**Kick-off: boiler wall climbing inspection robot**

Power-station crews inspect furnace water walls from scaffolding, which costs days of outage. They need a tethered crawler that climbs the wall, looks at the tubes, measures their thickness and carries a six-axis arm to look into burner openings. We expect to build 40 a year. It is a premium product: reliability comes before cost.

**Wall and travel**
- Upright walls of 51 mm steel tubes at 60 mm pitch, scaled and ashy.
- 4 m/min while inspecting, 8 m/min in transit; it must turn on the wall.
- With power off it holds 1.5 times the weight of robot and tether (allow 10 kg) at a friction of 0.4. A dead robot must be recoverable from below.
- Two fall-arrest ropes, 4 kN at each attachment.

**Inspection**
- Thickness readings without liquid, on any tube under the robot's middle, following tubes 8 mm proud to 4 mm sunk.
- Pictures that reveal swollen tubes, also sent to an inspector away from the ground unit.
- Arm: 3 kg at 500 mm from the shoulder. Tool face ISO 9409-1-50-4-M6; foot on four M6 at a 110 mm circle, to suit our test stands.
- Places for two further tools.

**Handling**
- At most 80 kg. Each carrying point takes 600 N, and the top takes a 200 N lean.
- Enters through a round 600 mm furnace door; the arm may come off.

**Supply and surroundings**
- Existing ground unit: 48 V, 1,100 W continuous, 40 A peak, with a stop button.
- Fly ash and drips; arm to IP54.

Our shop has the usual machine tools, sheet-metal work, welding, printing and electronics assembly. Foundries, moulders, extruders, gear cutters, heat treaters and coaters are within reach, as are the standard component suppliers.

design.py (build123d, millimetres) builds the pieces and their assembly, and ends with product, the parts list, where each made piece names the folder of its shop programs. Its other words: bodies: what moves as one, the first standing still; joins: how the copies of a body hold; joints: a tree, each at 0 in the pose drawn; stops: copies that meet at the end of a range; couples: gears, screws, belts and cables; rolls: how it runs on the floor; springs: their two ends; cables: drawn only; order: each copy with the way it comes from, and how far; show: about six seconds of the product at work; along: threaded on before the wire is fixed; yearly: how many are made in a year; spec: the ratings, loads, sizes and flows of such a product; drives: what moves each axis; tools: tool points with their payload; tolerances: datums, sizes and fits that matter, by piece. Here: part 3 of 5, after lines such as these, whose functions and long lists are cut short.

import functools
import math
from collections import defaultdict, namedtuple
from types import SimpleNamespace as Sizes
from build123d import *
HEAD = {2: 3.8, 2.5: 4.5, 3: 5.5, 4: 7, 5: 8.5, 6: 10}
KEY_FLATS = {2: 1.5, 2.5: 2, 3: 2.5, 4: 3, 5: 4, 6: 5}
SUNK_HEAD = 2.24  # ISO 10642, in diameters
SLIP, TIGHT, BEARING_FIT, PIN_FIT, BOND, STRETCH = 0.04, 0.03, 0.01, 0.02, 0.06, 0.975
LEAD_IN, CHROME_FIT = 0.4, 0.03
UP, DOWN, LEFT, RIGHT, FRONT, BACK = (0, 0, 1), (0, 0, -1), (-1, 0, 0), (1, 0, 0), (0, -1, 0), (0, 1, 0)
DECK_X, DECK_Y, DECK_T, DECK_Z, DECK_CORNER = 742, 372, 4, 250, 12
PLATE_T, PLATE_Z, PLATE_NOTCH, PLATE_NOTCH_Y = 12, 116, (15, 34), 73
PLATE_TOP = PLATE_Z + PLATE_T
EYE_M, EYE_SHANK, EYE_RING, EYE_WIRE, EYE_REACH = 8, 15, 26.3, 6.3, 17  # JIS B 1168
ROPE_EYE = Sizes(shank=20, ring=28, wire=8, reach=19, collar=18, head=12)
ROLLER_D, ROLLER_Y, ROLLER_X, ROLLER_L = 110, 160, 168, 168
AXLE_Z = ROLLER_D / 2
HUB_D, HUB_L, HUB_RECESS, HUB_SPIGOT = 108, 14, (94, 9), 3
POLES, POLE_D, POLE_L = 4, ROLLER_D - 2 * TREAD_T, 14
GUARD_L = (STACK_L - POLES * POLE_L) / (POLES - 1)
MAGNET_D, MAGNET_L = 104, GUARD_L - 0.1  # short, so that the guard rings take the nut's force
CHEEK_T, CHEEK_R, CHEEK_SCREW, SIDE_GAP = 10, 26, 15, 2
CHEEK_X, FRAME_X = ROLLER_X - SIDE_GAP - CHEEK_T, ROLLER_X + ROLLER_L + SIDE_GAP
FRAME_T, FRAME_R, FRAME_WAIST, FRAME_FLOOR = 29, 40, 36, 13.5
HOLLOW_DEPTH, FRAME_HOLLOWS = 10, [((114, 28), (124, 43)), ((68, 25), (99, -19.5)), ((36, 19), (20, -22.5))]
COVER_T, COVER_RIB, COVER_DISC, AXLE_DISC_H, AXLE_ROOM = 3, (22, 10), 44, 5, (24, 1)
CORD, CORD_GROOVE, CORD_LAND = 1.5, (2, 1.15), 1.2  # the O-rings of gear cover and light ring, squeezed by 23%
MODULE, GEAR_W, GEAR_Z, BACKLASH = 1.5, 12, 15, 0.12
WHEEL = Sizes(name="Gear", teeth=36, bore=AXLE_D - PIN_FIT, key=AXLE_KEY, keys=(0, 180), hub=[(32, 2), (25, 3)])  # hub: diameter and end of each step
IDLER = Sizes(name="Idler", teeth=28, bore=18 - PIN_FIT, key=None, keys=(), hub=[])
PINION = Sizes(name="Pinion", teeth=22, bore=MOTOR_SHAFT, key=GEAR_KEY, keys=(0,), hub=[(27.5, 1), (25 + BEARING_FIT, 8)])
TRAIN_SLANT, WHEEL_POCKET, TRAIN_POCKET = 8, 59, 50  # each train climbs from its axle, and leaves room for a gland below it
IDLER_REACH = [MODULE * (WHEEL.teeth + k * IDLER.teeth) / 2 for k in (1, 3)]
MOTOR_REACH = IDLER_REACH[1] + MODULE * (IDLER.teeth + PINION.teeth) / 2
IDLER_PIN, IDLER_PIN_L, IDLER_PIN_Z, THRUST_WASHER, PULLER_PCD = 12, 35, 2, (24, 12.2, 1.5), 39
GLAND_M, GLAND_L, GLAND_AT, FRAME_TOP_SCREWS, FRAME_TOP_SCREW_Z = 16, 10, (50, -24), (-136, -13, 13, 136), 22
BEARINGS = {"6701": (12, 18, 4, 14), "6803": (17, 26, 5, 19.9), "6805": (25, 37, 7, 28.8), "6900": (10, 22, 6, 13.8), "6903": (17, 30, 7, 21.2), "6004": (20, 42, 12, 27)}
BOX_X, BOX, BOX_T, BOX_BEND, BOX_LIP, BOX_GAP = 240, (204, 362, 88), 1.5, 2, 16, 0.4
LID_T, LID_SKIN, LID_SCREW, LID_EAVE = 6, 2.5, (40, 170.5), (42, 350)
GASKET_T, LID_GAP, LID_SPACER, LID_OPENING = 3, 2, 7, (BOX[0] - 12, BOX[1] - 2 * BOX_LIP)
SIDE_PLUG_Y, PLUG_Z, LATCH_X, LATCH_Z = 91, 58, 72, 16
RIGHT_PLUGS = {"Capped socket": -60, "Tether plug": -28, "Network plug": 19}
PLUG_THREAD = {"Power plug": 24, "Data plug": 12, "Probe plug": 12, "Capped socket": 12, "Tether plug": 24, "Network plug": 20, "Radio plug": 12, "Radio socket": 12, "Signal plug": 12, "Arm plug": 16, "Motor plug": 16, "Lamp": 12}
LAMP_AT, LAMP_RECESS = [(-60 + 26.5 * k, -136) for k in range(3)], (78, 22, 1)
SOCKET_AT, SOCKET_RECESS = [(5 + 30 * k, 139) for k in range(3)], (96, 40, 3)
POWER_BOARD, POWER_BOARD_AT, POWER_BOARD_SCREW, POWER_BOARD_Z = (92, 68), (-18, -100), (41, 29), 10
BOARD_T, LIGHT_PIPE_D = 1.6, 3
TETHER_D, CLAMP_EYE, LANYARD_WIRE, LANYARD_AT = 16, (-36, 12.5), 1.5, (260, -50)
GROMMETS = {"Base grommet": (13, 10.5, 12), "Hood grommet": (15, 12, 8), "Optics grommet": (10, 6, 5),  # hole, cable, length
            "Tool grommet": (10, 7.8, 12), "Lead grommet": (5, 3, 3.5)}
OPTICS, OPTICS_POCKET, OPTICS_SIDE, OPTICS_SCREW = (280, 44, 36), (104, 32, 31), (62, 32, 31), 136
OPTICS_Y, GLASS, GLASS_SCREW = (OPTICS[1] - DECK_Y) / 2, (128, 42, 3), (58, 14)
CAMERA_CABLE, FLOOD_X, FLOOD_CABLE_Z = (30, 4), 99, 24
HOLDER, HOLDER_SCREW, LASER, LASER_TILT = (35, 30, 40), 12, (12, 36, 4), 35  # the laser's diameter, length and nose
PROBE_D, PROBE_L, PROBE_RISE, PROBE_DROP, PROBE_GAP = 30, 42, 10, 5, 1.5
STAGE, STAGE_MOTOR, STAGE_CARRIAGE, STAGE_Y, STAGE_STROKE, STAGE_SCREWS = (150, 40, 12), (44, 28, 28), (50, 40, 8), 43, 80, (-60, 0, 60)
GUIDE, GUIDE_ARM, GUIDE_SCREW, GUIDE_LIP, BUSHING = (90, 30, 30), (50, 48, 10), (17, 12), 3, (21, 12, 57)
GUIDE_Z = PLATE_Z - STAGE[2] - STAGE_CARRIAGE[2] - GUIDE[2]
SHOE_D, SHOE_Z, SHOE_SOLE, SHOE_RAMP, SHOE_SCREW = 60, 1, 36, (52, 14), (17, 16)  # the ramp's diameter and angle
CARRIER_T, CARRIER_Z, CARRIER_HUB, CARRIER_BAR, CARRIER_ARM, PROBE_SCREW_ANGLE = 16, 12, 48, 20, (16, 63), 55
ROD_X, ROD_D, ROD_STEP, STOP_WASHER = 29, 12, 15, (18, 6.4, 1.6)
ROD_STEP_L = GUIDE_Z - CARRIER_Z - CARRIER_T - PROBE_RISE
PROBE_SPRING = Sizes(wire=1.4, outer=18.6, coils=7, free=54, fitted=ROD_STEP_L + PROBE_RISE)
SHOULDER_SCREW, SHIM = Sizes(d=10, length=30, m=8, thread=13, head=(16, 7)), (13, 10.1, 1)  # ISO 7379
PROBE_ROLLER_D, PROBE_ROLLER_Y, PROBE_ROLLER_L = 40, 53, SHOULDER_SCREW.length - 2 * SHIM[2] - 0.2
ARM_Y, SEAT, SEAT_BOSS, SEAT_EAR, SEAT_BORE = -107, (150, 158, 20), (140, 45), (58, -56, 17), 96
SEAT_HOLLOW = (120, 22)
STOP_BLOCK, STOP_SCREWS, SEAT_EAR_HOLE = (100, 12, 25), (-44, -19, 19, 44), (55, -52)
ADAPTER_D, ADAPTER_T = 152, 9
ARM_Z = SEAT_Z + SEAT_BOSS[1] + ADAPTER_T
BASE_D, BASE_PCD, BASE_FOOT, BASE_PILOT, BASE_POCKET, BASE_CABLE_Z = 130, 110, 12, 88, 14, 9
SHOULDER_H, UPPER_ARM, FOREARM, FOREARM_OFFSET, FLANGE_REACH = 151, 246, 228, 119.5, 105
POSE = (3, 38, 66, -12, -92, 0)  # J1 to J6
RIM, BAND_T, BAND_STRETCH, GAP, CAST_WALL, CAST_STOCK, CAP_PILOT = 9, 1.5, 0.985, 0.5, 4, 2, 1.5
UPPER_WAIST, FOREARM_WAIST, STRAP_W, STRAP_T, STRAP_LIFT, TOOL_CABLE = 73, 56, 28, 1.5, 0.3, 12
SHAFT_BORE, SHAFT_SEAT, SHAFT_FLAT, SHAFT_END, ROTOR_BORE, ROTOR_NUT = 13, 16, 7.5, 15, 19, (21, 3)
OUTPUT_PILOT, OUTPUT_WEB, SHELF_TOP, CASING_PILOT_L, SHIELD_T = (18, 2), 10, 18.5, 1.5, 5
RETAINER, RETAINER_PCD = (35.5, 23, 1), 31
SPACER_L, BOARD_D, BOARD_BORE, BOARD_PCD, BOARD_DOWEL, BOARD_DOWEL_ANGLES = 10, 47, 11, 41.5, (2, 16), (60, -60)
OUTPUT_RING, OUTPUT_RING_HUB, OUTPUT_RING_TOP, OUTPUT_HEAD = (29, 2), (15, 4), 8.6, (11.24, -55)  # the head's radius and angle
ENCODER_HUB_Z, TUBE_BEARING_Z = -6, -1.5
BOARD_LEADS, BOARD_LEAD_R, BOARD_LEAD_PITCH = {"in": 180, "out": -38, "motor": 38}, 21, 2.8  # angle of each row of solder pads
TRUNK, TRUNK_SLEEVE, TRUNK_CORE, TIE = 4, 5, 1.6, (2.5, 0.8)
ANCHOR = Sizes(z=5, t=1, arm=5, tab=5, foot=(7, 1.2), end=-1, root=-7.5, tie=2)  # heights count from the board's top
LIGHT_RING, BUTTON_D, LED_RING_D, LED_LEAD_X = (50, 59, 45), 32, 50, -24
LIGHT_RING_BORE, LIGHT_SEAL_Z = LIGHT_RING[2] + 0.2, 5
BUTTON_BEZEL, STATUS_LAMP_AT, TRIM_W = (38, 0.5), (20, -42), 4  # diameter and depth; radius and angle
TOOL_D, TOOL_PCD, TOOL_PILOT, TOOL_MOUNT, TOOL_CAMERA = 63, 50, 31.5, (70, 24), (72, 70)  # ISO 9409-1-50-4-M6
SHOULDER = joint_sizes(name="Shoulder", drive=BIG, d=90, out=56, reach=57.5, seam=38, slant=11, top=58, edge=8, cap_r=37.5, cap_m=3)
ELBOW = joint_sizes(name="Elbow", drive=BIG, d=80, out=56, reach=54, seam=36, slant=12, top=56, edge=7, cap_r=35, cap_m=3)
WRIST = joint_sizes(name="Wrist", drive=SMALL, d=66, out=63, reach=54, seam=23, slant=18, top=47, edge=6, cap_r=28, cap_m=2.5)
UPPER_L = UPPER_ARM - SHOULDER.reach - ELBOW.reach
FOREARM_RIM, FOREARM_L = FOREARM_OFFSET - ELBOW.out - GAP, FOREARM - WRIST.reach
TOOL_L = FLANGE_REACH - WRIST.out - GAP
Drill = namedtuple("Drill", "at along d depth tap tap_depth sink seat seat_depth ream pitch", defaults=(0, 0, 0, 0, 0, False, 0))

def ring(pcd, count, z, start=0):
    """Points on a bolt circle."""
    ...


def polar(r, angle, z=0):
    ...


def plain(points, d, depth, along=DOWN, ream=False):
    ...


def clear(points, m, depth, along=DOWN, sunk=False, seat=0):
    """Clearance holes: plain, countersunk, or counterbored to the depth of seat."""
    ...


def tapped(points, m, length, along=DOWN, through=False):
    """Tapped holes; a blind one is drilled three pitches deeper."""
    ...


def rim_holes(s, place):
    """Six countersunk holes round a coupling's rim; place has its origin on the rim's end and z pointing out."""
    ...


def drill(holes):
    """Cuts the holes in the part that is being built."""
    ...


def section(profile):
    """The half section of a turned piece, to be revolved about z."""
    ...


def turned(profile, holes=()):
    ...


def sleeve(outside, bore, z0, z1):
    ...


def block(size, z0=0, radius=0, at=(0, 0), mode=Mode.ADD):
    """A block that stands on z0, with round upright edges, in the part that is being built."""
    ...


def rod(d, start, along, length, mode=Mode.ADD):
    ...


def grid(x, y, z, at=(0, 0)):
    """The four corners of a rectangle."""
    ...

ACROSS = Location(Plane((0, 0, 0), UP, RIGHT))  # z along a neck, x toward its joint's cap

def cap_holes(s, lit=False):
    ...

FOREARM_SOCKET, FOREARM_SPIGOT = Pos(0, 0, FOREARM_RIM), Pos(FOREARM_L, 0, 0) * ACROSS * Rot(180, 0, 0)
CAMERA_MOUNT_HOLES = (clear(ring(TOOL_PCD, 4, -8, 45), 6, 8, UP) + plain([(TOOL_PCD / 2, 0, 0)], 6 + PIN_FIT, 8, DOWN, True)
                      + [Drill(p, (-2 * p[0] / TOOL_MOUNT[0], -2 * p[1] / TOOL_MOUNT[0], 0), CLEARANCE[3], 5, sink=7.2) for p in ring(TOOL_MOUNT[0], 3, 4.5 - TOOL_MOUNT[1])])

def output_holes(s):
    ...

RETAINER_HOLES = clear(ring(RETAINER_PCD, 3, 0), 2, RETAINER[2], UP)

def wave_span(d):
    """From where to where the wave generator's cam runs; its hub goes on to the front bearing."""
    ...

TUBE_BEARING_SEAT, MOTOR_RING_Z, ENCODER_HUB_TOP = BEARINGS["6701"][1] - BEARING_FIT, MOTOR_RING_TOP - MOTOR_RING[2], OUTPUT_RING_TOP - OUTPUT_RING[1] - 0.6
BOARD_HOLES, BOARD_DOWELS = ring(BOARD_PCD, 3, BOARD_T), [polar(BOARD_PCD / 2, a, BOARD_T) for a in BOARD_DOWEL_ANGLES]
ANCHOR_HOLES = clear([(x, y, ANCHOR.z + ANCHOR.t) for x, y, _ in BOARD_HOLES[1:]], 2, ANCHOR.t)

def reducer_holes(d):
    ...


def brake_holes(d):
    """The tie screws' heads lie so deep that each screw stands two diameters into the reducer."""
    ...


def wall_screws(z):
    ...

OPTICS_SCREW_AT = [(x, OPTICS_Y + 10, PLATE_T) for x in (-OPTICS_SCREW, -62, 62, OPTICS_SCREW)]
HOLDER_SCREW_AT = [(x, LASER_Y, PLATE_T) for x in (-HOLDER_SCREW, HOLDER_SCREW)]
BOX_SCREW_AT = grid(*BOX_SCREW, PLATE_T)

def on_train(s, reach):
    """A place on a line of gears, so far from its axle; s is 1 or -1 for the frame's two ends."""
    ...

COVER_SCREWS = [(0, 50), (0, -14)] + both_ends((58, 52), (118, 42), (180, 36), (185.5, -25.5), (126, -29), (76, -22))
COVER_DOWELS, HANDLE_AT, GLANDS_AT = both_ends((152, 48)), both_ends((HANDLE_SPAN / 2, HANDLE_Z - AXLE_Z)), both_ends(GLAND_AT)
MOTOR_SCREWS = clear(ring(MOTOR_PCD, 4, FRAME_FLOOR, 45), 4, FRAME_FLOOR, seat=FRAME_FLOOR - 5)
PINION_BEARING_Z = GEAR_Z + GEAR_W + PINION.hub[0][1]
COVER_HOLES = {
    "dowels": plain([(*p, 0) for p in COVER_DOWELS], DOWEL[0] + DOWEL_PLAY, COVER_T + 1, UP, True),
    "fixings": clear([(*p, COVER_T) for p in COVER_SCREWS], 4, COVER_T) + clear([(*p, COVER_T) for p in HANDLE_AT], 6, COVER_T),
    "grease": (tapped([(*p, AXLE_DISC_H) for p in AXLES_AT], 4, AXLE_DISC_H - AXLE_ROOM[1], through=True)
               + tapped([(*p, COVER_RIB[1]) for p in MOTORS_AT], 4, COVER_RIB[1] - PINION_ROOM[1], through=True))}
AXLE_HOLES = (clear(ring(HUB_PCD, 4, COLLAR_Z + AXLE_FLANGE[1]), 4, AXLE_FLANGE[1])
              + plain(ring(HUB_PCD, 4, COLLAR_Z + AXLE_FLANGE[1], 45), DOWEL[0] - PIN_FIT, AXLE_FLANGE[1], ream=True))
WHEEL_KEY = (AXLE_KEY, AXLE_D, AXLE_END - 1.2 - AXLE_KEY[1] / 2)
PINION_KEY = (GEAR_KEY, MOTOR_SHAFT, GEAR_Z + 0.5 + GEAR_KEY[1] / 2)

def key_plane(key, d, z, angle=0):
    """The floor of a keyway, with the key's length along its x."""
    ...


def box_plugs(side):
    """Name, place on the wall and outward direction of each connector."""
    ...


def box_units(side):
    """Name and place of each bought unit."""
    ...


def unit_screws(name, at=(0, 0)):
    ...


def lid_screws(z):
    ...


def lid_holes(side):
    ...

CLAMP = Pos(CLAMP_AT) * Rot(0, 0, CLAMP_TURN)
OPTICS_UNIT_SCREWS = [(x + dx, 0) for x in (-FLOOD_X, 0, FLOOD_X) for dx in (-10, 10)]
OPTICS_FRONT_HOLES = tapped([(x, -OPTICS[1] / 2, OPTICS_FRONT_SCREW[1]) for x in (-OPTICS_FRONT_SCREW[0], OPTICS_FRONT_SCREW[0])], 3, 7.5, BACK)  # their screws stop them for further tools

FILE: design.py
FLOOD_CABLE_HOLES = plain([(x, OPTICS[1] / 2, FLOOD_CABLE_Z) for x in (-FLOOD_X, FLOOD_X)], GROMMETS["Optics grommet"][0], (OPTICS[1] - OPTICS_SIDE[1]) / 2, FRONT)

OPTICS_HOLES = (tapped([(x, y - OPTICS_Y, OPTICS[2]) for x, y, _ in OPTICS_SCREW_AT], 5, 11) + clear([(*p, OPTICS[2]) for p in OPTICS_UNIT_SCREWS], 3, OPTICS[2] - OPTICS_POCKET[2], sunk=True)
                + plain([(*CAMERA_CABLE, OPTICS[2])], GROMMETS["Optics grommet"][0], OPTICS[2] - OPTICS_POCKET[2]) + tapped(grid(*GLASS_SCREW, 0), 3, 7, UP))


def make_optics_housing():
    with BuildPart() as part:
        block(OPTICS, radius=3)
        block(OPTICS_POCKET, radius=6.5, mode=Mode.SUBTRACT)
        for s in (1, -1):
            block(OPTICS_SIDE, 0, 6.5, (s * FLOOD_X, 0), Mode.SUBTRACT)
        drill(OPTICS_HOLES + FLOOD_CABLE_HOLES + OPTICS_FRONT_HOLES)
    return part.part


def make_optics_window():
    with BuildPart() as part:
        block(GLASS, radius=3)
        drill(clear(grid(*GLASS_SCREW, GLASS[2]), 3, GLASS[2]))
    return part.part


OPTICS_UNIT_HOLES = tapped([(x, 0, 0) for x in (-10, 10)], 3, 6.5)


def make_optics_unit(body, lens):
    """The wall camera or one of its lamps, which hang from z = 0"""
    with BuildPart() as part:
        block(body, -body[2], 2)
        rod(lens, (0, 0, -body[2]), DOWN, 29 - body[2])
        drill(OPTICS_UNIT_HOLES)
    return part.part


# The laser stands behind the camera and slants toward it, so that a swollen tube shifts the line that the camera sees
LASER_SEAT = Pos(0, 0, -HOLDER[2]) * Rot(-LASER_TILT, 0, 0)
HOLDER_HOLES = (tapped([(x, 0, 0) for x, _, _ in HOLDER_SCREW_AT], 5, 11) + plain([tuple(LASER_SEAT.position)], LASER[0] + 0.1, LASER[1], tuple(Plane(LASER_SEAT).z_dir))
                + tapped([tuple((LASER_SEAT * Pos(HOLDER[0] / 2, 0, 10)).position)], 5, HOLDER[0] / 2 - 5, LEFT, True))


def make_laser_holder():
    with BuildPart() as part:
        block((HOLDER[0], HOLDER[1], 2 * HOLDER[2]), -2 * HOLDER[2])
        split(bisect_by=Plane(LASER_SEAT), keep=Keep.TOP)
        drill(HOLDER_HOLES)
    return part.part


def make_line_laser():
    return turned([(0, -LASER[2]), (LASER[0], -LASER[2], -0.5), (LASER[0], LASER[1] - LASER[2], -0.5), (0, LASER[1] - LASER[2])])


# ---------------------------------------------------------------- thickness probe on its sprung slide
STAGE_HOLES = tapped([(x, 0, 0) for x in STAGE_SCREWS], 5, 9.5)
CARRIAGE_HOLES = tapped(grid(*GUIDE_SCREW, -STAGE[2] - STAGE_CARRIAGE[2]), 4, STAGE_CARRIAGE[2] - 0.1, UP, True)


def stage_way(length, play, mode):
    """The T of the stage's ball track"""
    block((length, 30 + 2 * play, 4 + 2 * play), 3 - STAGE[2] - play, mode=mode)
    block((length, 22 + 2 * play, 4), -STAGE[2] - 0.5, mode=mode)


def make_stage_rail():
    """z = 0 is the face on the chassis plate."""
    with BuildPart() as part:
        block(STAGE, -STAGE[2])
        block(STAGE_MOTOR, -STAGE_MOTOR[2], 2, ((STAGE[0] + STAGE_MOTOR[0]) / 2, 0))
        stage_way(STAGE_CARRIAGE[0] + STAGE_STROKE, 0.05, Mode.SUBTRACT)
        block((STAGE[0], 10, STAGE[2]), -STAGE[2])
        drill(STAGE_HOLES)
    return part.part


def make_stage_carriage():
    with BuildPart() as part:
        stage_way(STAGE_CARRIAGE[0], 0, Mode.ADD)
        block((STAGE[0], 10.1, STAGE[2] + 1), -STAGE[2] - 1, mode=Mode.SUBTRACT)
        block((*STAGE_CARRIAGE[:2], STAGE_CARRIAGE[2] - 0.1), -STAGE[2] - STAGE_CARRIAGE[2])
        drill(CARRIAGE_HOLES)
    return part.part


GUIDE_HOLES = (clear(grid(*GUIDE_SCREW, GUIDE[2] - GUIDE_ARM[2], (0, STAGE_Y)), 4, GUIDE_ARM[2], UP) + plain([(x, 0, 0) for x in (-ROD_X, ROD_X)], ROD_D + 0.5, GUIDE_LIP, UP)
               + plain([(0, 0, 0)], ROD_D + 0.5, GUIDE[2], UP))


def make_probe_guide():
    """It hangs from the stage by its arm. Its two ball bushings can't be cocked by the drag on the shoe."""
    with BuildPart() as part:
        block(GUIDE, radius=3)
        block(GUIDE_ARM, GUIDE[2] - GUIDE_ARM[2], at=(0, (GUIDE[1] + GUIDE_ARM[1]) / 2))
        for s in (1, -1):
            block((7, 7, GUIDE_ARM[2]), GUIDE[2] - GUIDE_ARM[2], at=(s * (GUIDE_ARM[0] + 7) / 2, (GUIDE[1] + 7) / 2))
            rod(14, (s * (GUIDE_ARM[0] / 2 + 7), GUIDE[1] / 2 + 7, GUIDE[2]), DOWN, GUIDE_ARM[2], Mode.SUBTRACT)
            drill([Drill((s * ROD_X, 0, GUIDE[2]), DOWN, BUSHING[0] + SLIP, GUIDE[2] - GUIDE_LIP, sink=BUSHING[0] + SLIP + 2 * LEAD_IN)])
        drill(GUIDE_HOLES)
    return part.part


ROD_L = ROD_STEP_L + PROBE_RISE + GUIDE_LIP + BUSHING[2] + PROBE_DROP
ROD_PROFILE = [(0, 0), (ROD_STEP, 0, -0.3), (ROD_STEP, ROD_STEP_L), (ROD_D - CHROME_FIT, ROD_STEP_L), (ROD_D - CHROME_FIT, ROD_L, -0.5), (0, ROD_L)]
ROD_HOLES = tapped([(0, 0, 0)], 6, 13, UP) + tapped([(0, 0, ROD_L)], 6, 13)


def make_probe_rod():
    return turned(ROD_PROFILE, ROD_HOLES)


SHOE_SCREWS = [(s * SHOE_SCREW[0], -s * SHOE_SCREW[1]) for s in (1, -1)]
CARRIER_HOLES = {"rods": clear([(x, 0, 0) for x in (-ROD_X, ROD_X)], 6, CARRIER_T, UP, seat=6.5), "shoe": clear([(*p, CARRIER_T) for p in SHOE_SCREWS], 4, CARRIER_T, seat=6),
                 "probe": tapped([polar(CARRIER_HUB / 2, PROBE_SCREW_ANGLE, CARRIER_T / 2)], 5, (CARRIER_HUB - PROBE_D) / 2 + 0.5, polar(-1, PROBE_SCREW_ANGLE), True),
                 "rollers": [h for s in (1, -1) for h in tapped([(-s * SHOULDER_SCREW.length / 2, s * PROBE_ROLLER_Y, PROBE_ROLLER_D / 2 - CARRIER_Z)], SHOULDER_SCREW.m, CARRIER_ARM[0], (-s, 0, 0), True)]}


def make_probe_carrier():
    """A hub for the probe, a bar for the two rods, and an arm for each roller."""
    with BuildPart() as part:
        with BuildSketch() as outline:
            Circle(CARRIER_HUB / 2)
            SlotCenterToCenter(2 * ROD_X, CARRIER_BAR)
            with PolarLocations(0, 2):
                with Locations((SHOULDER_SCREW.length / 2, 0)):
                    Rectangle(*CARRIER_ARM, align=(Align.MIN, Align.MAX))
            fillet([v for v in outline.vertices() if abs(math.hypot(v.X, v.Y) - CARRIER_HUB / 2) < 1e-6 or abs(abs(v.X) - SHOULDER_SCREW.length / 2 - CARRIER_ARM[0]) < 1e-6 and abs(v.Y) < CARRIER_BAR], 5.5)
        extrude(amount=CARRIER_T)
        rod(PROBE_D + 0.1, (0, 0, 0), UP, CARRIER_T, Mode.SUBTRACT)
        drill([h for group in CARRIER_HOLES.values() for h in group])
    return part.part


SHOE_H = CARRIER_Z - SHOE_Z
SHOE_PROFILE = [(PROBE_D + 0.4, 0, -0.5), (SHOE_SOLE, 0), (SHOE_RAMP[0], (SHOE_RAMP[0] - SHOE_SOLE) / 2 * math.tan(math.radians(SHOE_RAMP[1]))), (SHOE_D, SHOE_H - 5), (SHOE_D, SHOE_H),
                (PROBE_D + 0.4, SHOE_H, -0.5)]
SHOE_HOLES = tapped([(*p, SHOE_H) for p in SHOE_SCREWS], 4, SHOE_H, through=True)


def make_probe_shoe():
    """A hardened skid that stands 0.5 proud of the probe's face. Its shallow cone lifts the slide over weld beads from any side."""
    return turned(SHOE_PROFILE, SHOE_HOLES)


def probe_roller_profile():
    seat, depth, length = BEARINGS["6900"][1] - 3 * TIGHT, BEARINGS["6900"][2], PROBE_ROLLER_L
    return [(seat, 0, -LEAD_IN), (PROBE_ROLLER_D, 0, -5), (PROBE_ROLLER_D, length, -5), (seat, length, -LEAD_IN), (seat, length - depth), (18, length - depth), (18, depth), (seat, depth)]


def make_probe_roller():
    """One runs before the probe and one behind it, on the crown that is measured and clear of its neighbours. The bevels lift them over the tubes in a turn."""
    return turned(probe_roller_profile())


def make_shoulder_screw():
    s = SHOULDER_SCREW
    top = s.length + s.head[1]
    with BuildPart() as part:
        revolve(section([(0, -s.thread), (s.m, -s.thread, -1), (s.m, 0), (s.d - PIN_FIT, 0), (s.d - PIN_FIT, s.length), (s.head[0], s.length), (s.head[0], top, -0.8), (0, top)]), Axis.Z)
        with BuildSketch(Plane.XY.offset(top)):
            RegularPolygon(2.5, 6, major_radius=False)
        extrude(amount=-4, mode=Mode.SUBTRACT)
    return part.part


def make_probe():
    return turned([(0, 0), (PROBE_D, 0, -1), (PROBE_D, PROBE_L, -1), (10, PROBE_L), (10, PROBE_L + 8), (0, PROBE_L + 8)])


def make_probe_spring():
    return turned(sleeve(PROBE_SPRING.outer, PROBE_SPRING.outer - 2 * PROBE_SPRING.wire, 0, PROBE_SPRING.fitted))


# ---------------------------------------------------------------- the arm's mount, about the first axis
SEAT_FRONT = STOP_BLOCK[1] - ADAPTER_D / 2
SEAT_HOLES = (clear([(x, y - ARM_Y, SEAT[2]) for x, y, _ in wall_screws(0)], 6, SEAT[2], seat=6.5) + tapped(ring(BASE_PCD, 4, SEAT_BOSS[1], 45), 6, 16)
              + tapped([(s * SEAT_EAR_HOLE[0], SEAT_EAR_HOLE[1], SEAT_BOSS[1]) for s in (1, -1)], 8, 12)
              + tapped([(x, SEAT_FRONT, SEAT[2] + 8) for x in STOP_SCREWS], 4, 10, BACK))


def make_arm_seat():
    with BuildPart() as part:
        block(SEAT, radius=4)
        with BuildSketch(Plane.XY.offset(SEAT[2])) as boss:
            Circle(SEAT_BOSS[0] / 2)
            with Locations((0, SEAT_FRONT + SEAT_EAR[2])):
                SlotCenterToCenter(2 * SEAT_EAR[0], 2 * SEAT_EAR[2])
            with Locations((0, SEAT_FRONT)):
                Rectangle(SEAT[0], 20, align=(Align.CENTER, Align.MAX), mode=Mode.SUBTRACT)
            fillet([v for v in boss.vertices() if abs(math.hypot(v.X, v.Y) - SEAT_BOSS[0] / 2) < 1e-4 and SEAT_FRONT + 10 < v.Y < -5], 7)
        extrude(amount=SEAT_BOSS[1] - SEAT[2])
        rod(SEAT_BORE, (0, 0, 0), UP, SEAT_BOSS[1], Mode.SUBTRACT)
        rod(SEAT_HOLLOW[0], (0, 0, 0), UP, SEAT_HOLLOW[1], Mode.SUBTRACT)
        drill(SEAT_HOLES)
    return part.part


STOP_HOLES = clear([(x, 0, 8) for x in STOP_SCREWS], 4, STOP_BLOCK[1], BACK)


def make_stop_block():
    with BuildPart() as part:
        block(STOP_BLOCK, at=(0, STOP_BLOCK[1] / 2))
        drill(STOP_HOLES)
    return part.part


ADAPTER_PROFILE = [(0, -5), (SEAT_BORE - 0.1, -5, -0.8), (SEAT_BORE - 0.1, 0), (ADAPTER_D, 0, -0.5), (ADAPTER_D, ADAPTER_T, -1), (BASE_PILOT - 0.1, ADAPTER_T),
                   (BASE_PILOT - 0.1, ADAPTER_T + 2.5, -0.5), (78, ADAPTER_T + 2.5), (78, -2), (0, -2)]
ADAPTER_HOLES = clear(ring(BASE_PCD, 4, ADAPTER_T, 45), 6, ADAPTER_T)


def make_arm_adapter():
    """Its floor closes the arm's base against ash."""
    return turned(ADAPTER_PROFILE, ADAPTER_HOLES)


# ---------------------------------------------------------------- standard parts
def make_screw(standard, m, length):
    tip = [(m, -length, -0.12 * m), (0, -length)]
    if standard == "ISO10642":
        top, head = 0, [(SUNK_HEAD * m, 0), (m, (1 - SUNK_HEAD) * m / 2)]
    elif standard == "ISO7380":
        top, head = 0.55 * m, [(m, 0.55 * m), (1.9 * m, 0.2 * m, 0.3 * m), (1.9 * m, 0), (m, 0)]
    elif standard == "ISO4026":
        top, head = 0, [(m, 0)]
    else:
        top, head = m, [(HEAD[m], m, -0.1 * m), (HEAD[m], 0), (m, 0)]
    with BuildPart() as part:
        revolve(section([(0, top), *head, *tip]), Axis.Z)
        with BuildSketch(Plane.XY.offset(top)):
            RegularPolygon(KEY_FLATS[m] / 2 * (1 if standard == "ISO4762" else 0.65 if standard == "ISO4026" else 0.8), 6, major_radius=False)
        extrude(amount=-0.42 * m, mode=Mode.SUBTRACT)
    return part.part


def make_bearing(number, which):
    """The outer or the inner ring of a sealed ball bearing."""
    bore, outside, width, parting = BEARINGS[number]
    far, play = (bore, 0) if which == "inner" else (outside, 0.05)
    land, track, edge = parting + 2 * play, (parting + bore) / 2 + 2 * play, 0.4 * width + play
    return turned([(far, 0), (land, 0), (land, edge), (track, edge), (track, width - edge), (land, width - edge), (land, width), (far, width)])


def make_dowel(d, length):
    return turned([(0, 0), (d, 0, -0.1 * d), (d, length, -0.1 * d), (0, length)])


def make_washer(outside, bore, thickness):
    return turned(sleeve(outside, bore, 0, thickness))


def make_clinch_nut():
    return turned([(3, -0.9), (4.2, -0.9), (4.2, 0), (6.3, 0), (6.3, 1.5), (3, 1.5)])


def make_spacer(m, length, stud):
    """A hexagon spacer, with a stud below or tapped right through."""
    with BuildPart() as part:
        with BuildSketch():
            RegularPolygon(m * 0.9, 6, major_radius=False)
        extrude(amount=length)
        rod(m, (0, 0, length), DOWN, 5 if stud else length, Mode.SUBTRACT)
        if stud:
            rod(m, (0, 0, 0), DOWN, stud)
    return part.part


def make_gland():
    with BuildPart() as part:
        revolve(section([(0, -8), (GLAND_M, -8), (GLAND_M, 0), (17, 0), (17, GLAND_L, 1.5), (0, GLAND_L)]), Axis.Z)
        with BuildSketch():
            RegularPolygon(19 / 2, 6, major_radius=False)
        extrude(amount=3.5)
        rod(10, (0, 0, GLAND_L), DOWN, GLAND_L + 8, Mode.SUBTRACT)
    return part.part


def make_grommet(name):
    """A rubber sleeve, over size for its hole."""
    hole, cable_d, length = GROMMETS[name]
    return make_washer(hole / STRETCH, cable_d, length)


def make_eye_bolt():
    with BuildPart() as part:
        revolve(section([(0, -EYE_SHANK), (EYE_M, -EYE_SHANK), (EYE_M, 0), (16, 0), (16, 3), (9, 6), (0, 6)]), Axis.Z)
        with Locations(Pos(0, 0, EYE_REACH) * Rot(90, 0, 0)):
            Torus(EYE_RING / 2, EYE_WIRE / 2)
    return part.part


def make_rope_eye():
    """The ring of a swivel eye, at rest on its bolt"""
    e = ROPE_EYE
    with BuildPart() as part:
        revolve(section([(0, 0), (e.collar, 0), (e.collar, 8.5, -1.5), (0, 8.5)]), Axis.Z)
        with Locations(Pos(0, 0, e.reach) * Rot(90, 0, 0)):
            Torus(e.ring / 2, e.wire / 2)
        drill([Drill((0, 0, 14), DOWN, EYE_M + 0.1, 14, seat=e.head + 0.2, seat_depth=9)])
    return part.part


def make_rope_eye_bolt():
    with BuildPart() as part:
        revolve(section([(0, -ROPE_EYE.shank), (EYE_M, -ROPE_EYE.shank, -1), (EYE_M, 5), (ROPE_EYE.head, 5), (ROPE_EYE.head, 9, -0.5), (0, 9)]), Axis.Z)
        with BuildSketch(Plane.XY.offset(9)):
            RegularPolygon(3, 6, major_radius=False)
        extrude(amount=-3, mode=Mode.SUBTRACT)
    return part.part


HOOK, HOOK_GATE = (15, 8, 72, 7.5), (24, 20)  # radii of its two bows, their distance, wire; where the gate starts on the leg, and its length
HOOK_LEAN = math.degrees(math.asin((HOOK[0] - HOOK[1]) / HOOK[2]))
HOOK_LEG = Rot(0, 0, -HOOK_LEAN) * Pos(0, HOOK[0], 0)  # x along the leg that has the gate


def make_snap_hook():
    big, small, apart, wire = HOOK
    c, s = math.sin(math.radians(HOOK_LEAN)), math.cos(math.radians(HOOK_LEAN))
    with BuildPart() as part:
        with BuildLine():
            stub = Line((HOOK_LEG * Pos(HOOK_GATE[0], 0)).position, (big * c, big * s))
            ThreePointArc((big * c, big * s), (-big, 0), (big * c, -big * s))
            Line((big * c, -big * s), (apart + small * c, -small * s))
            ThreePointArc((apart + small * c, -small * s), (apart + small, 0), (apart + small * c, small * s))
            Line((apart + small * c, small * s), (HOOK_LEG * Pos(sum(HOOK_GATE), 0)).position)
        with BuildSketch(Plane(stub @ 0, z_dir=stub % 0)):
            Circle(wire / 2)
        sweep()
    return part.part


def make_hook_gate():
    return turned([(0, 0), (HOOK[3] + 3.5, 0, -1), (HOOK[3] + 3.5, HOOK_GATE[1], -1), (0, HOOK_GATE[1])])


LANYARD = Pos(*LANYARD_AT, DECK_Z - DECK_T / 2)


def make_lanyard():
    """A wire with an eye at each end, one through the deck and one through the tether's clamp."""
    at_deck, at_clamp = Location(Plane((0, 0, 0), (-0.8, 0.6, 0), (0.6, 0.8, 0))), LANYARD.inverse() * CLAMP * Pos(CLAMP_EYE) * Location(Plane.YZ)
    with BuildPart() as part:
        for frame, wide, high in ((at_deck, 14, 16), (at_clamp, 10, 35)):
            with BuildSketch(frame * Pos(wide / 2, 0), mode=Mode.PRIVATE) as eye:
                SlotOverall(high, wide, rotation=90)
            loop = eye.sketch.wire()
            sweep(Face(Wire.make_circle(LANYARD_WIRE / 2, Plane(loop @ 0, z_dir=loop % 0))), loop)
        start, end = (at_deck * Pos(7, 8)).position, (at_clamp * Pos(10, 0)).position
        rod(LANYARD_WIRE - 0.2, start, end - start, (end - start).length)
    return part.part

# ---------------------------------------------------------------- where each copy stands, what joins it, and when it goes in
places, bodies, joins, groups, joints, couples, drives, screw_kinds = defaultdict(list), defaultdict(list), [], [], [], [], [], {}
SCREW_NAMES = {"ISO4762": "Cap screw", "ISO10642": "Sunk screw", "ISO7380": "Button screw", "ISO4026": "Set screw"}
CAP, SUNK, BUTTON, SET = SCREW_NAMES
FLIP = Rot(180, 0, 0)
bodies["chassis"] = []


def place(piece, body, *spots):
    """Stands copies of a piece in the product, and gives their names."""
    first = len(places[piece]) + 1
    places[piece] += spots
    names = [f"{piece}-{first + k}" for k in range(len(spots))]
    bodies[body] += names
    return names


def way(frame, v):
    return [round(c, 6) for c in (frame * Pos(v)).position - frame.position]


def point(frame, *v):
    return [round(c, 3) for c in (frame * Pos(*v)).position]


def facing(at, out, x=None):
    return Location(Plane(origin=at, x_dir=x, z_dir=out))


def put(copies, frame=Location(), side=UP, travel=40):
    return {"put": copies, "from": way(frame, side), "travel": travel}


def lead(copies, frame, *moves):
    """A way in of several moves, from the place outward."""
    return {"put": copies, "path": [way(frame, move) for move in moves]}


def join(kind, first, *others):
    joins.extend([first[0], name, kind] for copies in others for name in copies)


def group(name, steps):
    groups.append({"group": name, "steps": steps})
    return ["@" + name]


def screws(standard, m, length, body, frame, holes, lift=0):
    """A screw in each hole, and the steps that put them in; lift is what lies between the hole's mouth and the head."""
    name, sides = f"{SCREW_NAMES[standard]} M{m}x{length}", defaultdict(list)
    screw_kinds[name] = (standard, m, length)
    for h in holes:
        down = h.seat_depth + (h.sink - SUNK_HEAD * m) / 2 * bool(h.sink) - lift
        out = tuple(round(-v, 6) for v in h.along)
        sides[out] += place(name, body, frame * facing(Vector(h.at) + Vector(h.along) * down, out))
    return [put(copies, frame, out, length + 2) for out, copies in sides.items()]


def bearing(name, outer_body, inner_body, spot):
    return place(f"{name} outer ring", outer_body, spot), place(f"{name} inner ring", inner_body, spot)


def hinge(name, on, moves, frame, **more):
    joints.append({"name": name, "type": "hinge", "on": on, "moves": moves, "at": point(frame, 0, 0, 0), "axis": way(frame, UP), **more})


def plug(piece, shape, frame, panel, rise=()):
    """A connector through a panel, with its nut behind; rise is the nut's way out of a box."""
    nut = place(f"Ring nut M{PLUG_THREAD[shape]}", "chassis", frame * Pos(0, 0, -panel - 3))
    return [put(place(piece, "chassis", frame), frame, UP, 14), {"put": nut, "path": [way(frame, (0, 0, -16)), *rise]}]


def grommet(name, wall, body, frame):
    """A grommet pressed into the copy "wall"; frame lies on the hole's mouth and points out of it."""
    join("press", wall, sleeves := place(name, body, frame * Pos(0, 0, -GROMMETS[name][2])))
    return put(sleeves, frame, UP, GROMMETS[name][2] + 3)


def arm_joint(n, s, frame, angle, case, out):
    """One joint: housing, drive and cap on the link "case", the output flange on the link "out"."""
    d, name, spin = s.drive, f"J{n}", f"J{n} rotor"
    front = frame * Pos(0, 0, s.drive_z)
    at = lambda z: front * Pos(0, 0, z)
    hub = at(-1) * Rot(0, 0, angle)
    spline, cup, wave = place(f"{d.name} reducer case", case, front), place(f"{d.name} flexspline", out, hub * Pos(0, 0, 1)), place(f"{d.name} wave generator", spin, front)
    casing, stator = place(f"{d.name} motor casing", case, at(d.length)), place(f"{d.name} stator", case, at(d.stator_z))
    shaft, rotor = place(f"{d.name} rotor shaft", spin, front), place(f"{d.name} rotor", spin, at(d.stator_z + 3))
    outer_1, inner_1 = bearing("Rotor bearing", case, spin, at(d.length - CASING_PILOT_L))
    outer_2, inner_2 = bearing("Rotor bearing", case, spin, at(d.casing_end - 2))
    retainer, nut = at(d.length - CASING_PILOT_L - RETAINER[2]), place("Rotor nut", spin, at(wave_span(d)[0] - ROTOR_NUT[1]))
    shield, brake, disc = place(f"{d.name} bearing shield", case, at(d.casing_end)), place(f"{d.name} brake", case, at(d.brake_z)), place(f"{d.name} brake disc", spin, at(d.brake_z))
    motor_ring, output_ring = place("Motor encoder ring", spin, at(d.brake_end + MOTOR_RING_Z)), place("Output encoder ring", out, at(d.brake_end + OUTPUT_RING_TOP))
    carrier, washer = place("Encoder hub", spin, at(d.brake_end)), place("Wave washer", case, at(d.casing_end + 3))
    outer_3, inner_3 = bearing("Tube bearing", spin, out, at(d.brake_end + TUBE_BEARING_Z))
    flange, tube = place(f"{s.name} output flange", out, hub), place(f"{d.name} cable tube", out, hub * Pos(0, 0, -OUTPUT_WEB))
    seal, dowel = place(f"{d.name} V ring", out, at(-d.v_ring.fitted)), place("Dowel 3x8", out, hub * Pos(ring(d.output_pcd, 1, -4, d.dowel_angle)[0]))
    under, over = at(d.brake_end + SPACER_L), at(d.brake_end + SPACER_L + BOARD_T)
    pins = place("Dowel 2x16", case, *[under * Pos(p) * Pos(0, 0, -BOARD_DOWEL[1]) for p in BOARD_DOWELS])
    anchor, trunk_tie = place("Cable anchor", case, over), place("Anchor tie", case, over * Pos(0, 0, ANCHOR.tie))
    lead_tie = place(f"{d.name} lead tie", case, at(d.brake_z + TIE[0]) * Rot(0, 0, BOARD_LEADS["out"]))
    join("glue", casing, stator)
    join("glue", shaft, rotor)
    join("glue", carrier, motor_ring)
    join("press", shaft, inner_1, inner_2, carrier)
    join("press", casing, outer_1)
    join("press", carrier, outer_3)
    join("press", tube, inner_3)
    join("glue", tube, output_ring)  # a retaining compound that is made for dismantling
    join("press", flange, seal, dowel, tube)
    join("press", brake, pins)
    join("tie", anchor, trunk_tie)
    join("tie", brake, lead_tie)
    encoder = group(f"{name} encoder", [{"put": carrier}, put(outer_3 + inner_3, frame), put(motor_ring, frame)])
    spindle = group(f"{name} spindle", [{"put": shaft}, put(rotor, frame, UP, 45)])
    motor = group(f"{name} motor", [
        {"put": casing}, grommet("Lead grommet", casing, case, front * facing((0, d.body / 2 - 0.5, d.lead_z), BACK)), put(outer_1 + inner_1, frame, DOWN),
        put(place("Bearing retainer", case, retainer), frame, DOWN), *screws(CAP, 2, 5, case, retainer, RETAINER_HOLES), put(stator, frame), put(spindle, frame, UP, 60),
        put(outer_2 + inner_2, frame), put(washer, frame), put(shield, frame), put(brake + disc, frame), put(encoder, frame),  # the shaft's bare nose stands on the anvil for both presses
        put(wave, frame, DOWN), put(nut, frame, DOWN)])
    cartridge = group(f"{name} drive", [{"put": spline + cup}, put(motor, frame), *screws(CAP, d.tie_m, d.tie_l, case, at(d.brake_z), brake_holes(d)[:3]), put(pins, frame)])
    output = group(f"{name} output", [{"put": flange}, put(seal, frame), put(dowel, frame), put(tube, frame, DOWN, 110)])
    steps = [{"put": place(f"{s.name} housing", case, frame)}, put(cartridge, frame, DOWN, 110), *screws(CAP, d.m, 12, case, front, reducer_holes(d)[:d.screws]),
             put(output, frame, DOWN, 105), *screws(CAP, d.output_m, 16, out, hub, output_holes(s)[:d.output_screws]), put(output_ring, frame),
             put(place("Board spacer", case, *[at(d.brake_end) * Pos(p) for p in ring(BOARD_PCD, 3, 0)]), frame),
             put(place("Joint board", case, under), frame), *screws(CAP, 2, 5, case, under, clear(BOARD_HOLES[:1], 2, BOARD_T)),
             put(place("Anchor spacer", case, *[under * Pos(p) for p in BOARD_HOLES[1:]]), frame), put(anchor, frame), *screws(CAP, 2, 12, case, over, ANCHOR_HOLES),
             {"put": trunk_tie, "in_place": "tied"}, {"put": lead_tie, "in_place": "tied"},
             put(place(f"{s.name} cap gasket", case, frame * Location(s.seam_plane.offset(CAP_PILOT))), frame)]
    cap = place("Light cap" if n == 6 else f"{s.name} cap", case, frame)
    steps += [lead(cap, frame, s.seam_plane.z_dir * 3, (0, 0, 45)), *screws(CAP, s.cap_m, 12, case, frame, cap_holes(s, n == 6)[:3])]
    if n == 6:
        top = frame * Pos(0, 0, LIGHT_RING[0])
        leds, lens, button = (place(piece, case, top) for piece in ("LED ring", "Light ring", "Button"))
        lamp = place("Status lamp", case, frame * Pos(polar(*STATUS_LAMP_AT, LIGHT_RING[1] - 1)))
        join("glue", cap, leds, button, lamp)
        join("press", cord := place("Light seal", case, top * Pos(0, 0, LIGHT_SEAL_Z)), cap, lens)
        sealed_lens = group("light ring with its seal", [{"put": lens}, put(cord, frame)])
        steps += [put(copies, frame) for copies in (leds, sealed_lens, button, lamp)]
    hinge(spin, case, spin, front)
    couples.append({"follows": spin, "drive": name, "ratio": d.ratio if n < 3 else -d.ratio, "between": wave + cup, "unit": True})
    drives.append({"joint": name, "by": stator + rotor, "rated": d.rated, "peak": d.peak, "speed": d.speed, "brake": True})
    return group(name, steps)


def coupling(s, rim, frame):
    """The six screws of a coupling and the band over them; rim is the copy that has the socket, and frame lies on its end."""
    body = next(name for name, members in bodies.items() if rim in members)
    join("press", [rim], band := place(f"{s.name} band", body, frame * Pos(0, 0, -RIM)))
    return [*screws(SUNK, 3, 10, body, frame, rim_holes(s, Location())), {"put": band, "in_place": "opened"}]  # it is stretched over the joint


def neck_of(s, frame):
    return frame * Pos(s.reach, 0, 0) * ACROSS


J1 = Pos(0, ARM_Y, ARM_Z + SHOULDER_H) * Rot(0, 0, POSE[0])
J2 = neck_of(SHOULDER, J1) * Pos(0, 0, SHOULDER.out + GAP) * Rot(0, 0, -POSE[1])
J3 = J2 * Pos(UPPER_ARM, 0, 0) * Rot(0, 0, 180)
FORE = J3 * Pos(0, 0, -FOREARM_OFFSET) * Rot(0, 0, 180 - POSE[2])
J4 = FORE * Pos(FOREARM, 0, 0) * Rot(0, 180, 0)
WRIST_PITCH = WRIST.out + GAP + WRIST.reach
J5 = J4 * Rot(0, 0, POSE[3]) * Pos(0, 0, -WRIST_PITCH) * ACROSS
J6 = J5 * Rot(0, 0, POSE[4]) * Pos(0, 0, -WRIST_PITCH) * ACROSS
TOOL = J6 * Rot(0, 0, POSE[5]) * Pos(0, 0, -FLANGE_REACH)
BASE = Pos(0, ARM_Y, ARM_Z)
LINKS = ["chassis", "shoulder", "upper arm", "forearm", "wrist 1", "wrist 2", "tool"]
# Each range is the joint's own; the controller stops the arm short where it would meet itself or the crawler
ARM = [  # sizes, frame, turn of the output in that frame, link of the housing, link of the output, range from the pose
    (SHOULDER, J1, -POSE[0], 1, 0, (-360 - POSE[0], 360 - POSE[0])), (SHOULDER, J2, POSE[1], 2, 1, (POSE[1] - 175, POSE[1] + 175)),
    (ELBOW, J3, 180 - POSE[2], 2, 3, (POSE[2] - 175, POSE[2] + 175)), (WRIST, J4, POSE[3], 3, 4, (-175 - POSE[3], 175 - POSE[3])),
    (WRIST, J5, POSE[4], 4, 5, (-360 - POSE[4], 360 - POSE[4])), (WRIST, J6, POSE[5], 5, 6, (-360 - POSE[5], 360 - POSE[5]))]
STRAPS = [("Upper arm strap", "upper arm", neck_of(SHOULDER, J2) * Pos(0, 0, 78) * Rot(0, 0, -118), UPPER_WAIST, "Upper arm-1"),
          ("Forearm strap", "forearm", FORE * Pos(93, 0, 0) * ACROSS * Rot(0, 0, -64), FOREARM_WAIST + STRAP_LIFT, "Forearm-1"),
          ("Wrist strap", "wrist 1", J5 * Pos(0, 0, -51.2) * Rot(0, 0, -89), WRIST.d + STRAP_LIFT, "Wrist housing-2")]


def neck_plug(s):
    return facing((s.drive.body / 2 + 6, 0, -14), BACK)


# Each joint is wired and closed on the bench. Its two leads end in plugs, which are mated as the links are coupled.
# J6's second lead feeds nothing: its plug is parked in a blind socket, which the camera mount's grommet grips
TRUNK_PLUGS = {"chassis": BASE * facing((0, -28, BASE_CABLE_Z), BACK), "shoulder": J1 * neck_plug(SHOULDER), "upper arm": neck_of(SHOULDER, J2) * Pos(0, 0, UPPER_L - 24),
               "forearm": FORE * Pos(FOREARM_L - 24, 0, 0) * ACROSS, "wrist 1": J5 * neck_plug(WRIST), "wrist 2": J6 * neck_plug(WRIST), "tool": TOOL * Pos(0, 0, -2)}


def trunk_plug(body, frame, side):
    return put(place("Trunk plug", body, TRUNK_PLUGS[body]), frame, side, 100)

def arm():
    modules = []
    for n, (s, frame, angle, case, out, span) in enumerate(ARM, 1):
        hinge(f"J{n}", LINKS[n - 1], LINKS[n], frame * Pos(0, 0, s.drive_z + 6), range=list(span))
        modules.append(arm_joint(n, s, frame, angle, LINKS[case], LINKS[out]))
    camera = group("tool camera", [{"put": place("Tool flange", "tool", TOOL)}, put(dowel := place("Dowel 6x14", "tool", TOOL * Pos(TOOL_PCD / 2, 0, -7)), TOOL, DOWN),
                                   put(mount := place("Camera mount", "tool", TOOL), TOOL, DOWN), *screws(CAP, 6, 16, "tool", TOOL, CAMERA_MOUNT_HOLES[:4]),
                                   grommet("Tool grommet", mount, "tool", TOOL * Pos(0, 0, -8) * FLIP), put(parked := place("End plug", "tool", TRUNK_PLUGS["tool"]), TOOL),
                                   put(place("Tool camera", "tool", TOOL * Pos(0, 0, -TOOL_MOUNT[1])), TOOL, DOWN), *screws(SUNK, 3, 10, "tool", TOOL, CAMERA_MOUNT_HOLES[5:])])
    join("press", ["Tool flange-1"], dowel)
    join("press", ["Tool grommet-1"], parked)
    join("glue", link := place("Forearm", "forearm", FORE), trim := place("Trim ring", "forearm", FORE * FOREARM_SOCKET * Pos(0, 0, -RIM - TRIM_W)))
    return group("arm", [
        {"put": modules[0]}, trunk_plug("shoulder", J1, RIGHT),
        put(modules[1], J2), *coupling(SHOULDER, "Shoulder housing-1", neck_of(SHOULDER, J1)),
        put(place("Upper arm", "upper arm", neck_of(SHOULDER, J2)), J2, RIGHT), *coupling(SHOULDER, "Shoulder housing-2", neck_of(SHOULDER, J2)),
        trunk_plug("upper arm", J2, RIGHT), put(modules[2], J2, RIGHT), *coupling(ELBOW, "Elbow housing-1", neck_of(ELBOW, J3)),
        put(group("forearm with its ring", [{"put": link}, put(trim, FORE)]), J3, DOWN), *coupling(ELBOW, "Forearm-1", FORE * FOREARM_SOCKET),
        trunk_plug("forearm", FORE, RIGHT), put(modules[3], FORE, RIGHT), *coupling(WRIST, "Wrist housing-1", neck_of(WRIST, J4)),
        put(group("J5 with its plug", [{"put": modules[4]}, trunk_plug("wrist 1", J5, RIGHT)]), J4, DOWN), *coupling(WRIST, "Wrist housing-2", neck_of(WRIST, J5)),
        put(group("J6 with its plug", [{"put": modules[5]}, trunk_plug("wrist 2", J6, RIGHT)]), J5, DOWN), *coupling(WRIST, "Wrist housing-3", neck_of(WRIST, J6)),
        put(camera, J6, DOWN), *coupling(WRIST, "Tool flange-1", TOOL * Pos(0, 0, TOOL_L))])


def roller(name, frame):
    """The magnet stack between two hubs, drawn tight by the nut; like poles face each other across each steel ring."""
    at = lambda z: frame * Pos(0, 0, z)
    axle, hubs = place("Axle", name, frame), place("Drive hub", name, at(ROLLER_L) * FLIP) + place("Roller hub", name, frame)
    dowels = place("Dowel 6x14", name, *[frame * Pos(h.at) * FLIP for h in AXLE_HOLES[4:]])
    drum, tread = place("Drum", name, at(HUB_L + 0.3)), place("Tread", name, frame)
    poles = place("Pole ring", name, *[at(HUB_L + k * (POLE_L + GUARD_L)) for k in reversed(range(POLES))])
    magnets, guards = (place(piece, name, *[at(HUB_L + POLE_L + k * (POLE_L + GUARD_L) + (GUARD_L - length) / 2) for k in reversed(range(POLES - 1))])
                       for piece, length in (("Magnet ring", MAGNET_L), ("Guard ring", GUARD_L)))
    stack = [poles[0], *(copy for rings in zip(magnets, guards, poles[1:]) for copy in rings)]
    join("press", axle, dowels)
    join("press", hubs, dowels)
    join("glue", drum, poles, magnets, hubs)
    for k, magnet in enumerate(magnets):
        join("glue", [magnet], guards[k:k + 1], poles[k:k + 2])
    nut = place("Axle nut", name, at(HUB_RECESS[1] - 6))
    join("overmould", tread, poles, guards, hubs)
    join("glue", axle, nut)  # thread locker, which lets go when warmed
    return axle, tread, group(name, [{"put": axle}, put(hubs[:1], frame, DOWN, 180), *screws(CAP, 4, 14, name, frame, AXLE_HOLES[:4]), put(dowels, frame), put(drum, frame, DOWN, 170),
                                     *(put([copy], frame, DOWN, 170) for copy in stack), put(hubs[1:], frame, DOWN), put(nut, frame, DOWN), {"put": tread, "in_place": "poured"}])


wheels = []
SIDES = {side: Rot(0, 0, turn) * facing((FRAME_X, 0, AXLE_Z), RIGHT, BACK) for side, turn in (("right", 0), ("left", 180))}


def idler(name, case, frame):
    """An idler on its pin and needle bearing, between bronze washers; gives its copy and the steps that put it in."""
    pin, needles = place("Idler pin", "chassis", frame * Pos(0, 0, IDLER_PIN_Z)), place("Needle bearing", name, frame * Pos(0, 0, GEAR_Z))
    gear = place("Idler", name, frame * Pos(0, 0, GEAR_Z))
    under, over = (put(place("Thrust washer", "chassis", frame * Pos(0, 0, z)), frame) for z in (FRAME_FLOOR, FRAME_T - THRUST_WASHER[2]))
    join("press", gear, needles)
    join("press", case, pin)
    hinge(name, "chassis", name, Pos(frame.position) * facing((0, 0, 0), RIGHT))
    return gear, [put(pin, frame), under, put(group(name, [{"put": gear}, put(needles, frame)]), frame), over]


def running_gear(side):
    """Two rollers, each with its gearmotor and four gears, on one side frame."""
    frame = SIDES[side]
    case = place("Side frame", "chassis", frame)
    steps, face, outside = [{"put": case}], frame * Pos(0, 0, FRAME_T), frame * Pos(0, 0, FRAME_T + COVER_T)
    for s in (1, -1):
        name = f"{'upper' if (s > 0) == (side == 'right') else 'lower'} {side} roller"
        along = lambda reach: frame * Pos(on_train(s, reach)) * Rot(0, 0, -s * TRAIN_SLANT)
        shaft, axis, seat = f"{name} motor", along(0), frame * Pos(on_train(s, MOTOR_REACH))
        motor, inner_end = along(MOTOR_REACH) * Rot(0, 0, 180 / PINION.teeth), axis * Pos(0, 0, -SIDE_GAP - ROLLER_L)
        gearmotor, output = place("Gearmotor", "chassis", seat), place("Gearmotor shaft", shaft, motor)
        key = place("Gear key", shaft, motor * Location(key_plane(*PINION_KEY)))
        axle_keys = place("Axle key", name, *[inner_end * Location(key_plane(*WHEEL_KEY, angle)) for angle in WHEEL.keys])
        pinion, wheel = place("Pinion", shaft, motor * Pos(0, 0, GEAR_Z)), place("Gear", name, axis * Pos(0, 0, GEAR_Z + GEAR_W) * FLIP)
        hinge(name, "chassis", name, Pos(axis.position) * facing((0, 0, 0), RIGHT) * Pos(0, 0, 6 if side == "right" else -6))
        hinge(shaft, "chassis", shaft, Pos(seat.position) * facing((0, 0, 0), RIGHT))
        train = [name, f"{name} idler", f"{name} second idler", shaft]
        first, first_steps = idler(train[1], case, along(IDLER_REACH[0]) * Rot(0, 0, 180 / IDLER.teeth))
        second, second_steps = idler(train[2], case, along(IDLER_REACH[1]))
        axle, tread, stack = roller(name, inner_end)
        outer_1, inner_1 = bearing("Gear side bearing", "chassis", name, axis)
        outer_2, inner_2 = bearing("Cheek bearing", "chassis", name, inner_end * Pos(0, 0, -SIDE_GAP - BEARINGS["6903"][2]))
        outer_3, inner_3 = bearing("Pinion bearing", "chassis", shaft, seat * Pos(0, 0, PINION_BEARING_Z))
        join("press", output, key)
        join("press", pinion, inner_3)
        join("press", axle, axle_keys, wheel, inner_1, inner_2)
        join("press", case, outer_1)
        steps += [put(group(shaft, [{"put": gearmotor + output}, put(key, motor, RIGHT, 10)]), frame, DOWN), *screws(CAP, 4, 12, "chassis", seat, MOTOR_SCREWS),
                  put(outer_1 + inner_1, frame, DOWN), put(stack, frame, DOWN), *(lead([k], axis, polar(4.5, angle), (0, 0, 30)) for k, angle in zip(axle_keys, WHEEL.keys)),
                  put(wheel, frame), *first_steps, *second_steps,
                  put(group(f"{name} pinion", [{"put": pinion}, put(outer_3 + inner_3, frame)]), frame),
                  put(outer_2 + inner_2, frame, DOWN), put(place("Cheek", "chassis", frame * Pos(s * ROLLER_Y, 0, CHEEK_X - FRAME_X)), frame, DOWN)]
        gears = [(wheel, WHEEL), (first, IDLER), (second, IDLER), (pinion, PINION)]
        for k in range(3):
            couples.append({"follows": train[k + 1], "drive": train[k], "ratio": -gears[k][1].teeth / gears[k + 1][1].teeth, "between": gears[k + 1][0] + gears[k][0]})
        drives.append({"joint": name, "by": gearmotor + output, "rated": 36, "peak": 68, "speed": 165, "brake": True})
        wheels.append([name, tread[0]])
    join("press", case, dowels := place("Dowel 6x14", "chassis", *[outside * Pos(p) * FLIP for p in COVER_DOWELS]))
    seals = place("Cover seal", "chassis", *[face * Pos(0, 0, CORD / 2 - CORD_GROOVE[1]) * Rot(0, turn, 0) for turn in (0, 180)])
    return group(f"{side} running gear", steps + [
        put(dowels, frame), put(seals, frame), put(place("Gear cover", "chassis", face), frame), *screws(BUTTON, 4, 12, "chassis", face, COVER_HOLES["fixings"][:len(COVER_SCREWS)]),
        *screws(BUTTON, 4, 4, "chassis", face, COVER_HOLES["grease"]),
        put(place("Gland", "chassis", *[outside * Pos(p) for p in GLANDS_AT]), frame), put(place("Handle", "chassis", outside * facing((0, HANDLE_AT[0][1], 0), FRONT, RIGHT)), frame),
        *screws(CAP, 6, 35, "chassis", frame, clear([(*p, HOLLOW_DEPTH) for p in HANDLE_AT], 6, FRAME_T, UP))])


BOXES = {side: Pos(side * BOX_X, 0, PLATE_TOP) for side in (1, -1)}


def plug_frame(name, at, out):
    """A connector's place on its box. A motor plug's leg slants down and away from the handle."""
    return facing(at, out, (0, math.copysign(0.5, at[1]), -0.866) if name == "Motor plug" else RIGHT if out == FRONT else BACK)


def electronics(side):
    """A filled box, and its lid with the lamps or sockets."""
    frame, hand = BOXES[side], "Right" if side > 0 else "Left"
    tray, board = place(f"{hand} box", "chassis", frame), frame * Pos(side * POWER_BOARD_AT[0], POWER_BOARD_AT[1], BOX_T)
    join("glue", tray, corners := place("Corner seal", "chassis", *[frame * spot for turn in (0, 180) for spot in (Rot(0, 0, turn), Rot(0, 0, turn) * Pos(0, 0, BOX[2]) * FLIP)]))
    steps = [{"put": tray}, {"put": corners, "in_place": "poured"}]
    for s in (1, -1):
        under_lip = place("Clinch nut", "chassis", *[frame * Pos(p) * FLIP for p in lid_screws(BOX[2] - BOX_T) if p[1] * s > 0])
        in_wall = place("Clinch nut", "chassis", frame * facing((side * LATCH_X, s * (BOX[1] / 2 - BOX_T), LATCH_Z), (0, -s, 0)))
        join("press", tray, under_lip, in_wall)
        steps += [lead(under_lip, frame, (0, 0, -4), (0, -25 * s, 0), (0, 0, 20)), lead(in_wall, frame, (0, -25 * s, 0), (0, 0, BOX[2]))]
    for name, at in box_units(side):
        steps += [put(place(name, "chassis", frame * Pos(*at, BOX_T)), travel=95), *screws(BUTTON, 3, 8, "chassis", frame, clear(unit_screws(name, at), 3, BOX_T, UP))]
    feet = grid(*POWER_BOARD_SCREW, 0)
    steps += [put(place("Box spacer", "chassis", *[board * Pos(p) for p in feet]), travel=95), *screws(BUTTON, 3, 6, "chassis", board, clear(feet, 3, BOX_T, UP), BOX_T),
              put(place("Power board", "chassis", board * Pos(0, 0, POWER_BOARD_Z)), travel=90), *screws(BUTTON, 3, 6, "chassis", board, clear(feet, 3, BOARD_T), POWER_BOARD_Z + BOARD_T)]
    for name, at, out in box_plugs(side):
        steps += plug(name, name, frame * plug_frame(name, at, out), BOX_T, [[0, 0, 60]])
    rim, top = frame * Pos(0, 0, BOX[2]), frame * Pos(0, 0, BOX[2] + LID_GAP)
    cover, gasket, spacers = place(f"{hand} lid", "chassis", top), place("Lid gasket", "chassis", rim), place("Lid spacer", "chassis", *[rim * Pos(p) for p in lid_screws(0)])
    join("glue", cover, gasket)
    join("press", gasket, spacers)
    lid = [{"put": cover}, put(gasket, side=DOWN), put(spacers, side=DOWN)]
    if side > 0:
        caps = place("Dust caps", "chassis", frame * facing((RIGHT_PLUGS["Network plug"], -BOX[1] / 2 - 3, PLUG_Z), FRONT, RIGHT))
        join("press", ["Network plug-1"], caps)
        steps.append(put(caps, frame, FRONT, 50))
        lid += [step for colour, p in zip(("Green", "Yellow", "Red"), LAMP_AT) for step in plug(f"{colour} lamp", "Lamp", top * Pos(*p, LID_T - LAMP_RECESS[2]), LID_SKIN - LAMP_RECESS[2])]
    else:
        lid += [step for p in SOCKET_AT for step in plug("Capped socket", "Capped socket", top * Pos(*p, LID_T - SOCKET_RECESS[2]), LID_T - SOCKET_RECESS[2])]
    return [put(group(f"{hand} box", steps), travel=130), *screws(BUTTON, 4, 10, "chassis", Pos(0, 0, PLATE_Z), clear([p for p in BOX_SCREW_AT if p[0] * side > 0], 4, BOX_T), BOX_T),
            put(group(f"{hand} lid", lid)), *screws(SUNK, 3, 12, "chassis", top, lid_holes(side)[:4])]


PROBE, CARRIER_AT, GUIDE_AT, STAGE_AT = Pos(0, 0, PROBE_GAP), Pos(0, 0, CARRIER_Z), Pos(0, 0, GUIDE_Z), Pos(0, STAGE_Y, PLATE_Z)
OPTICS_AT = Pos(0, OPTICS_Y, PLATE_Z - OPTICS[2])
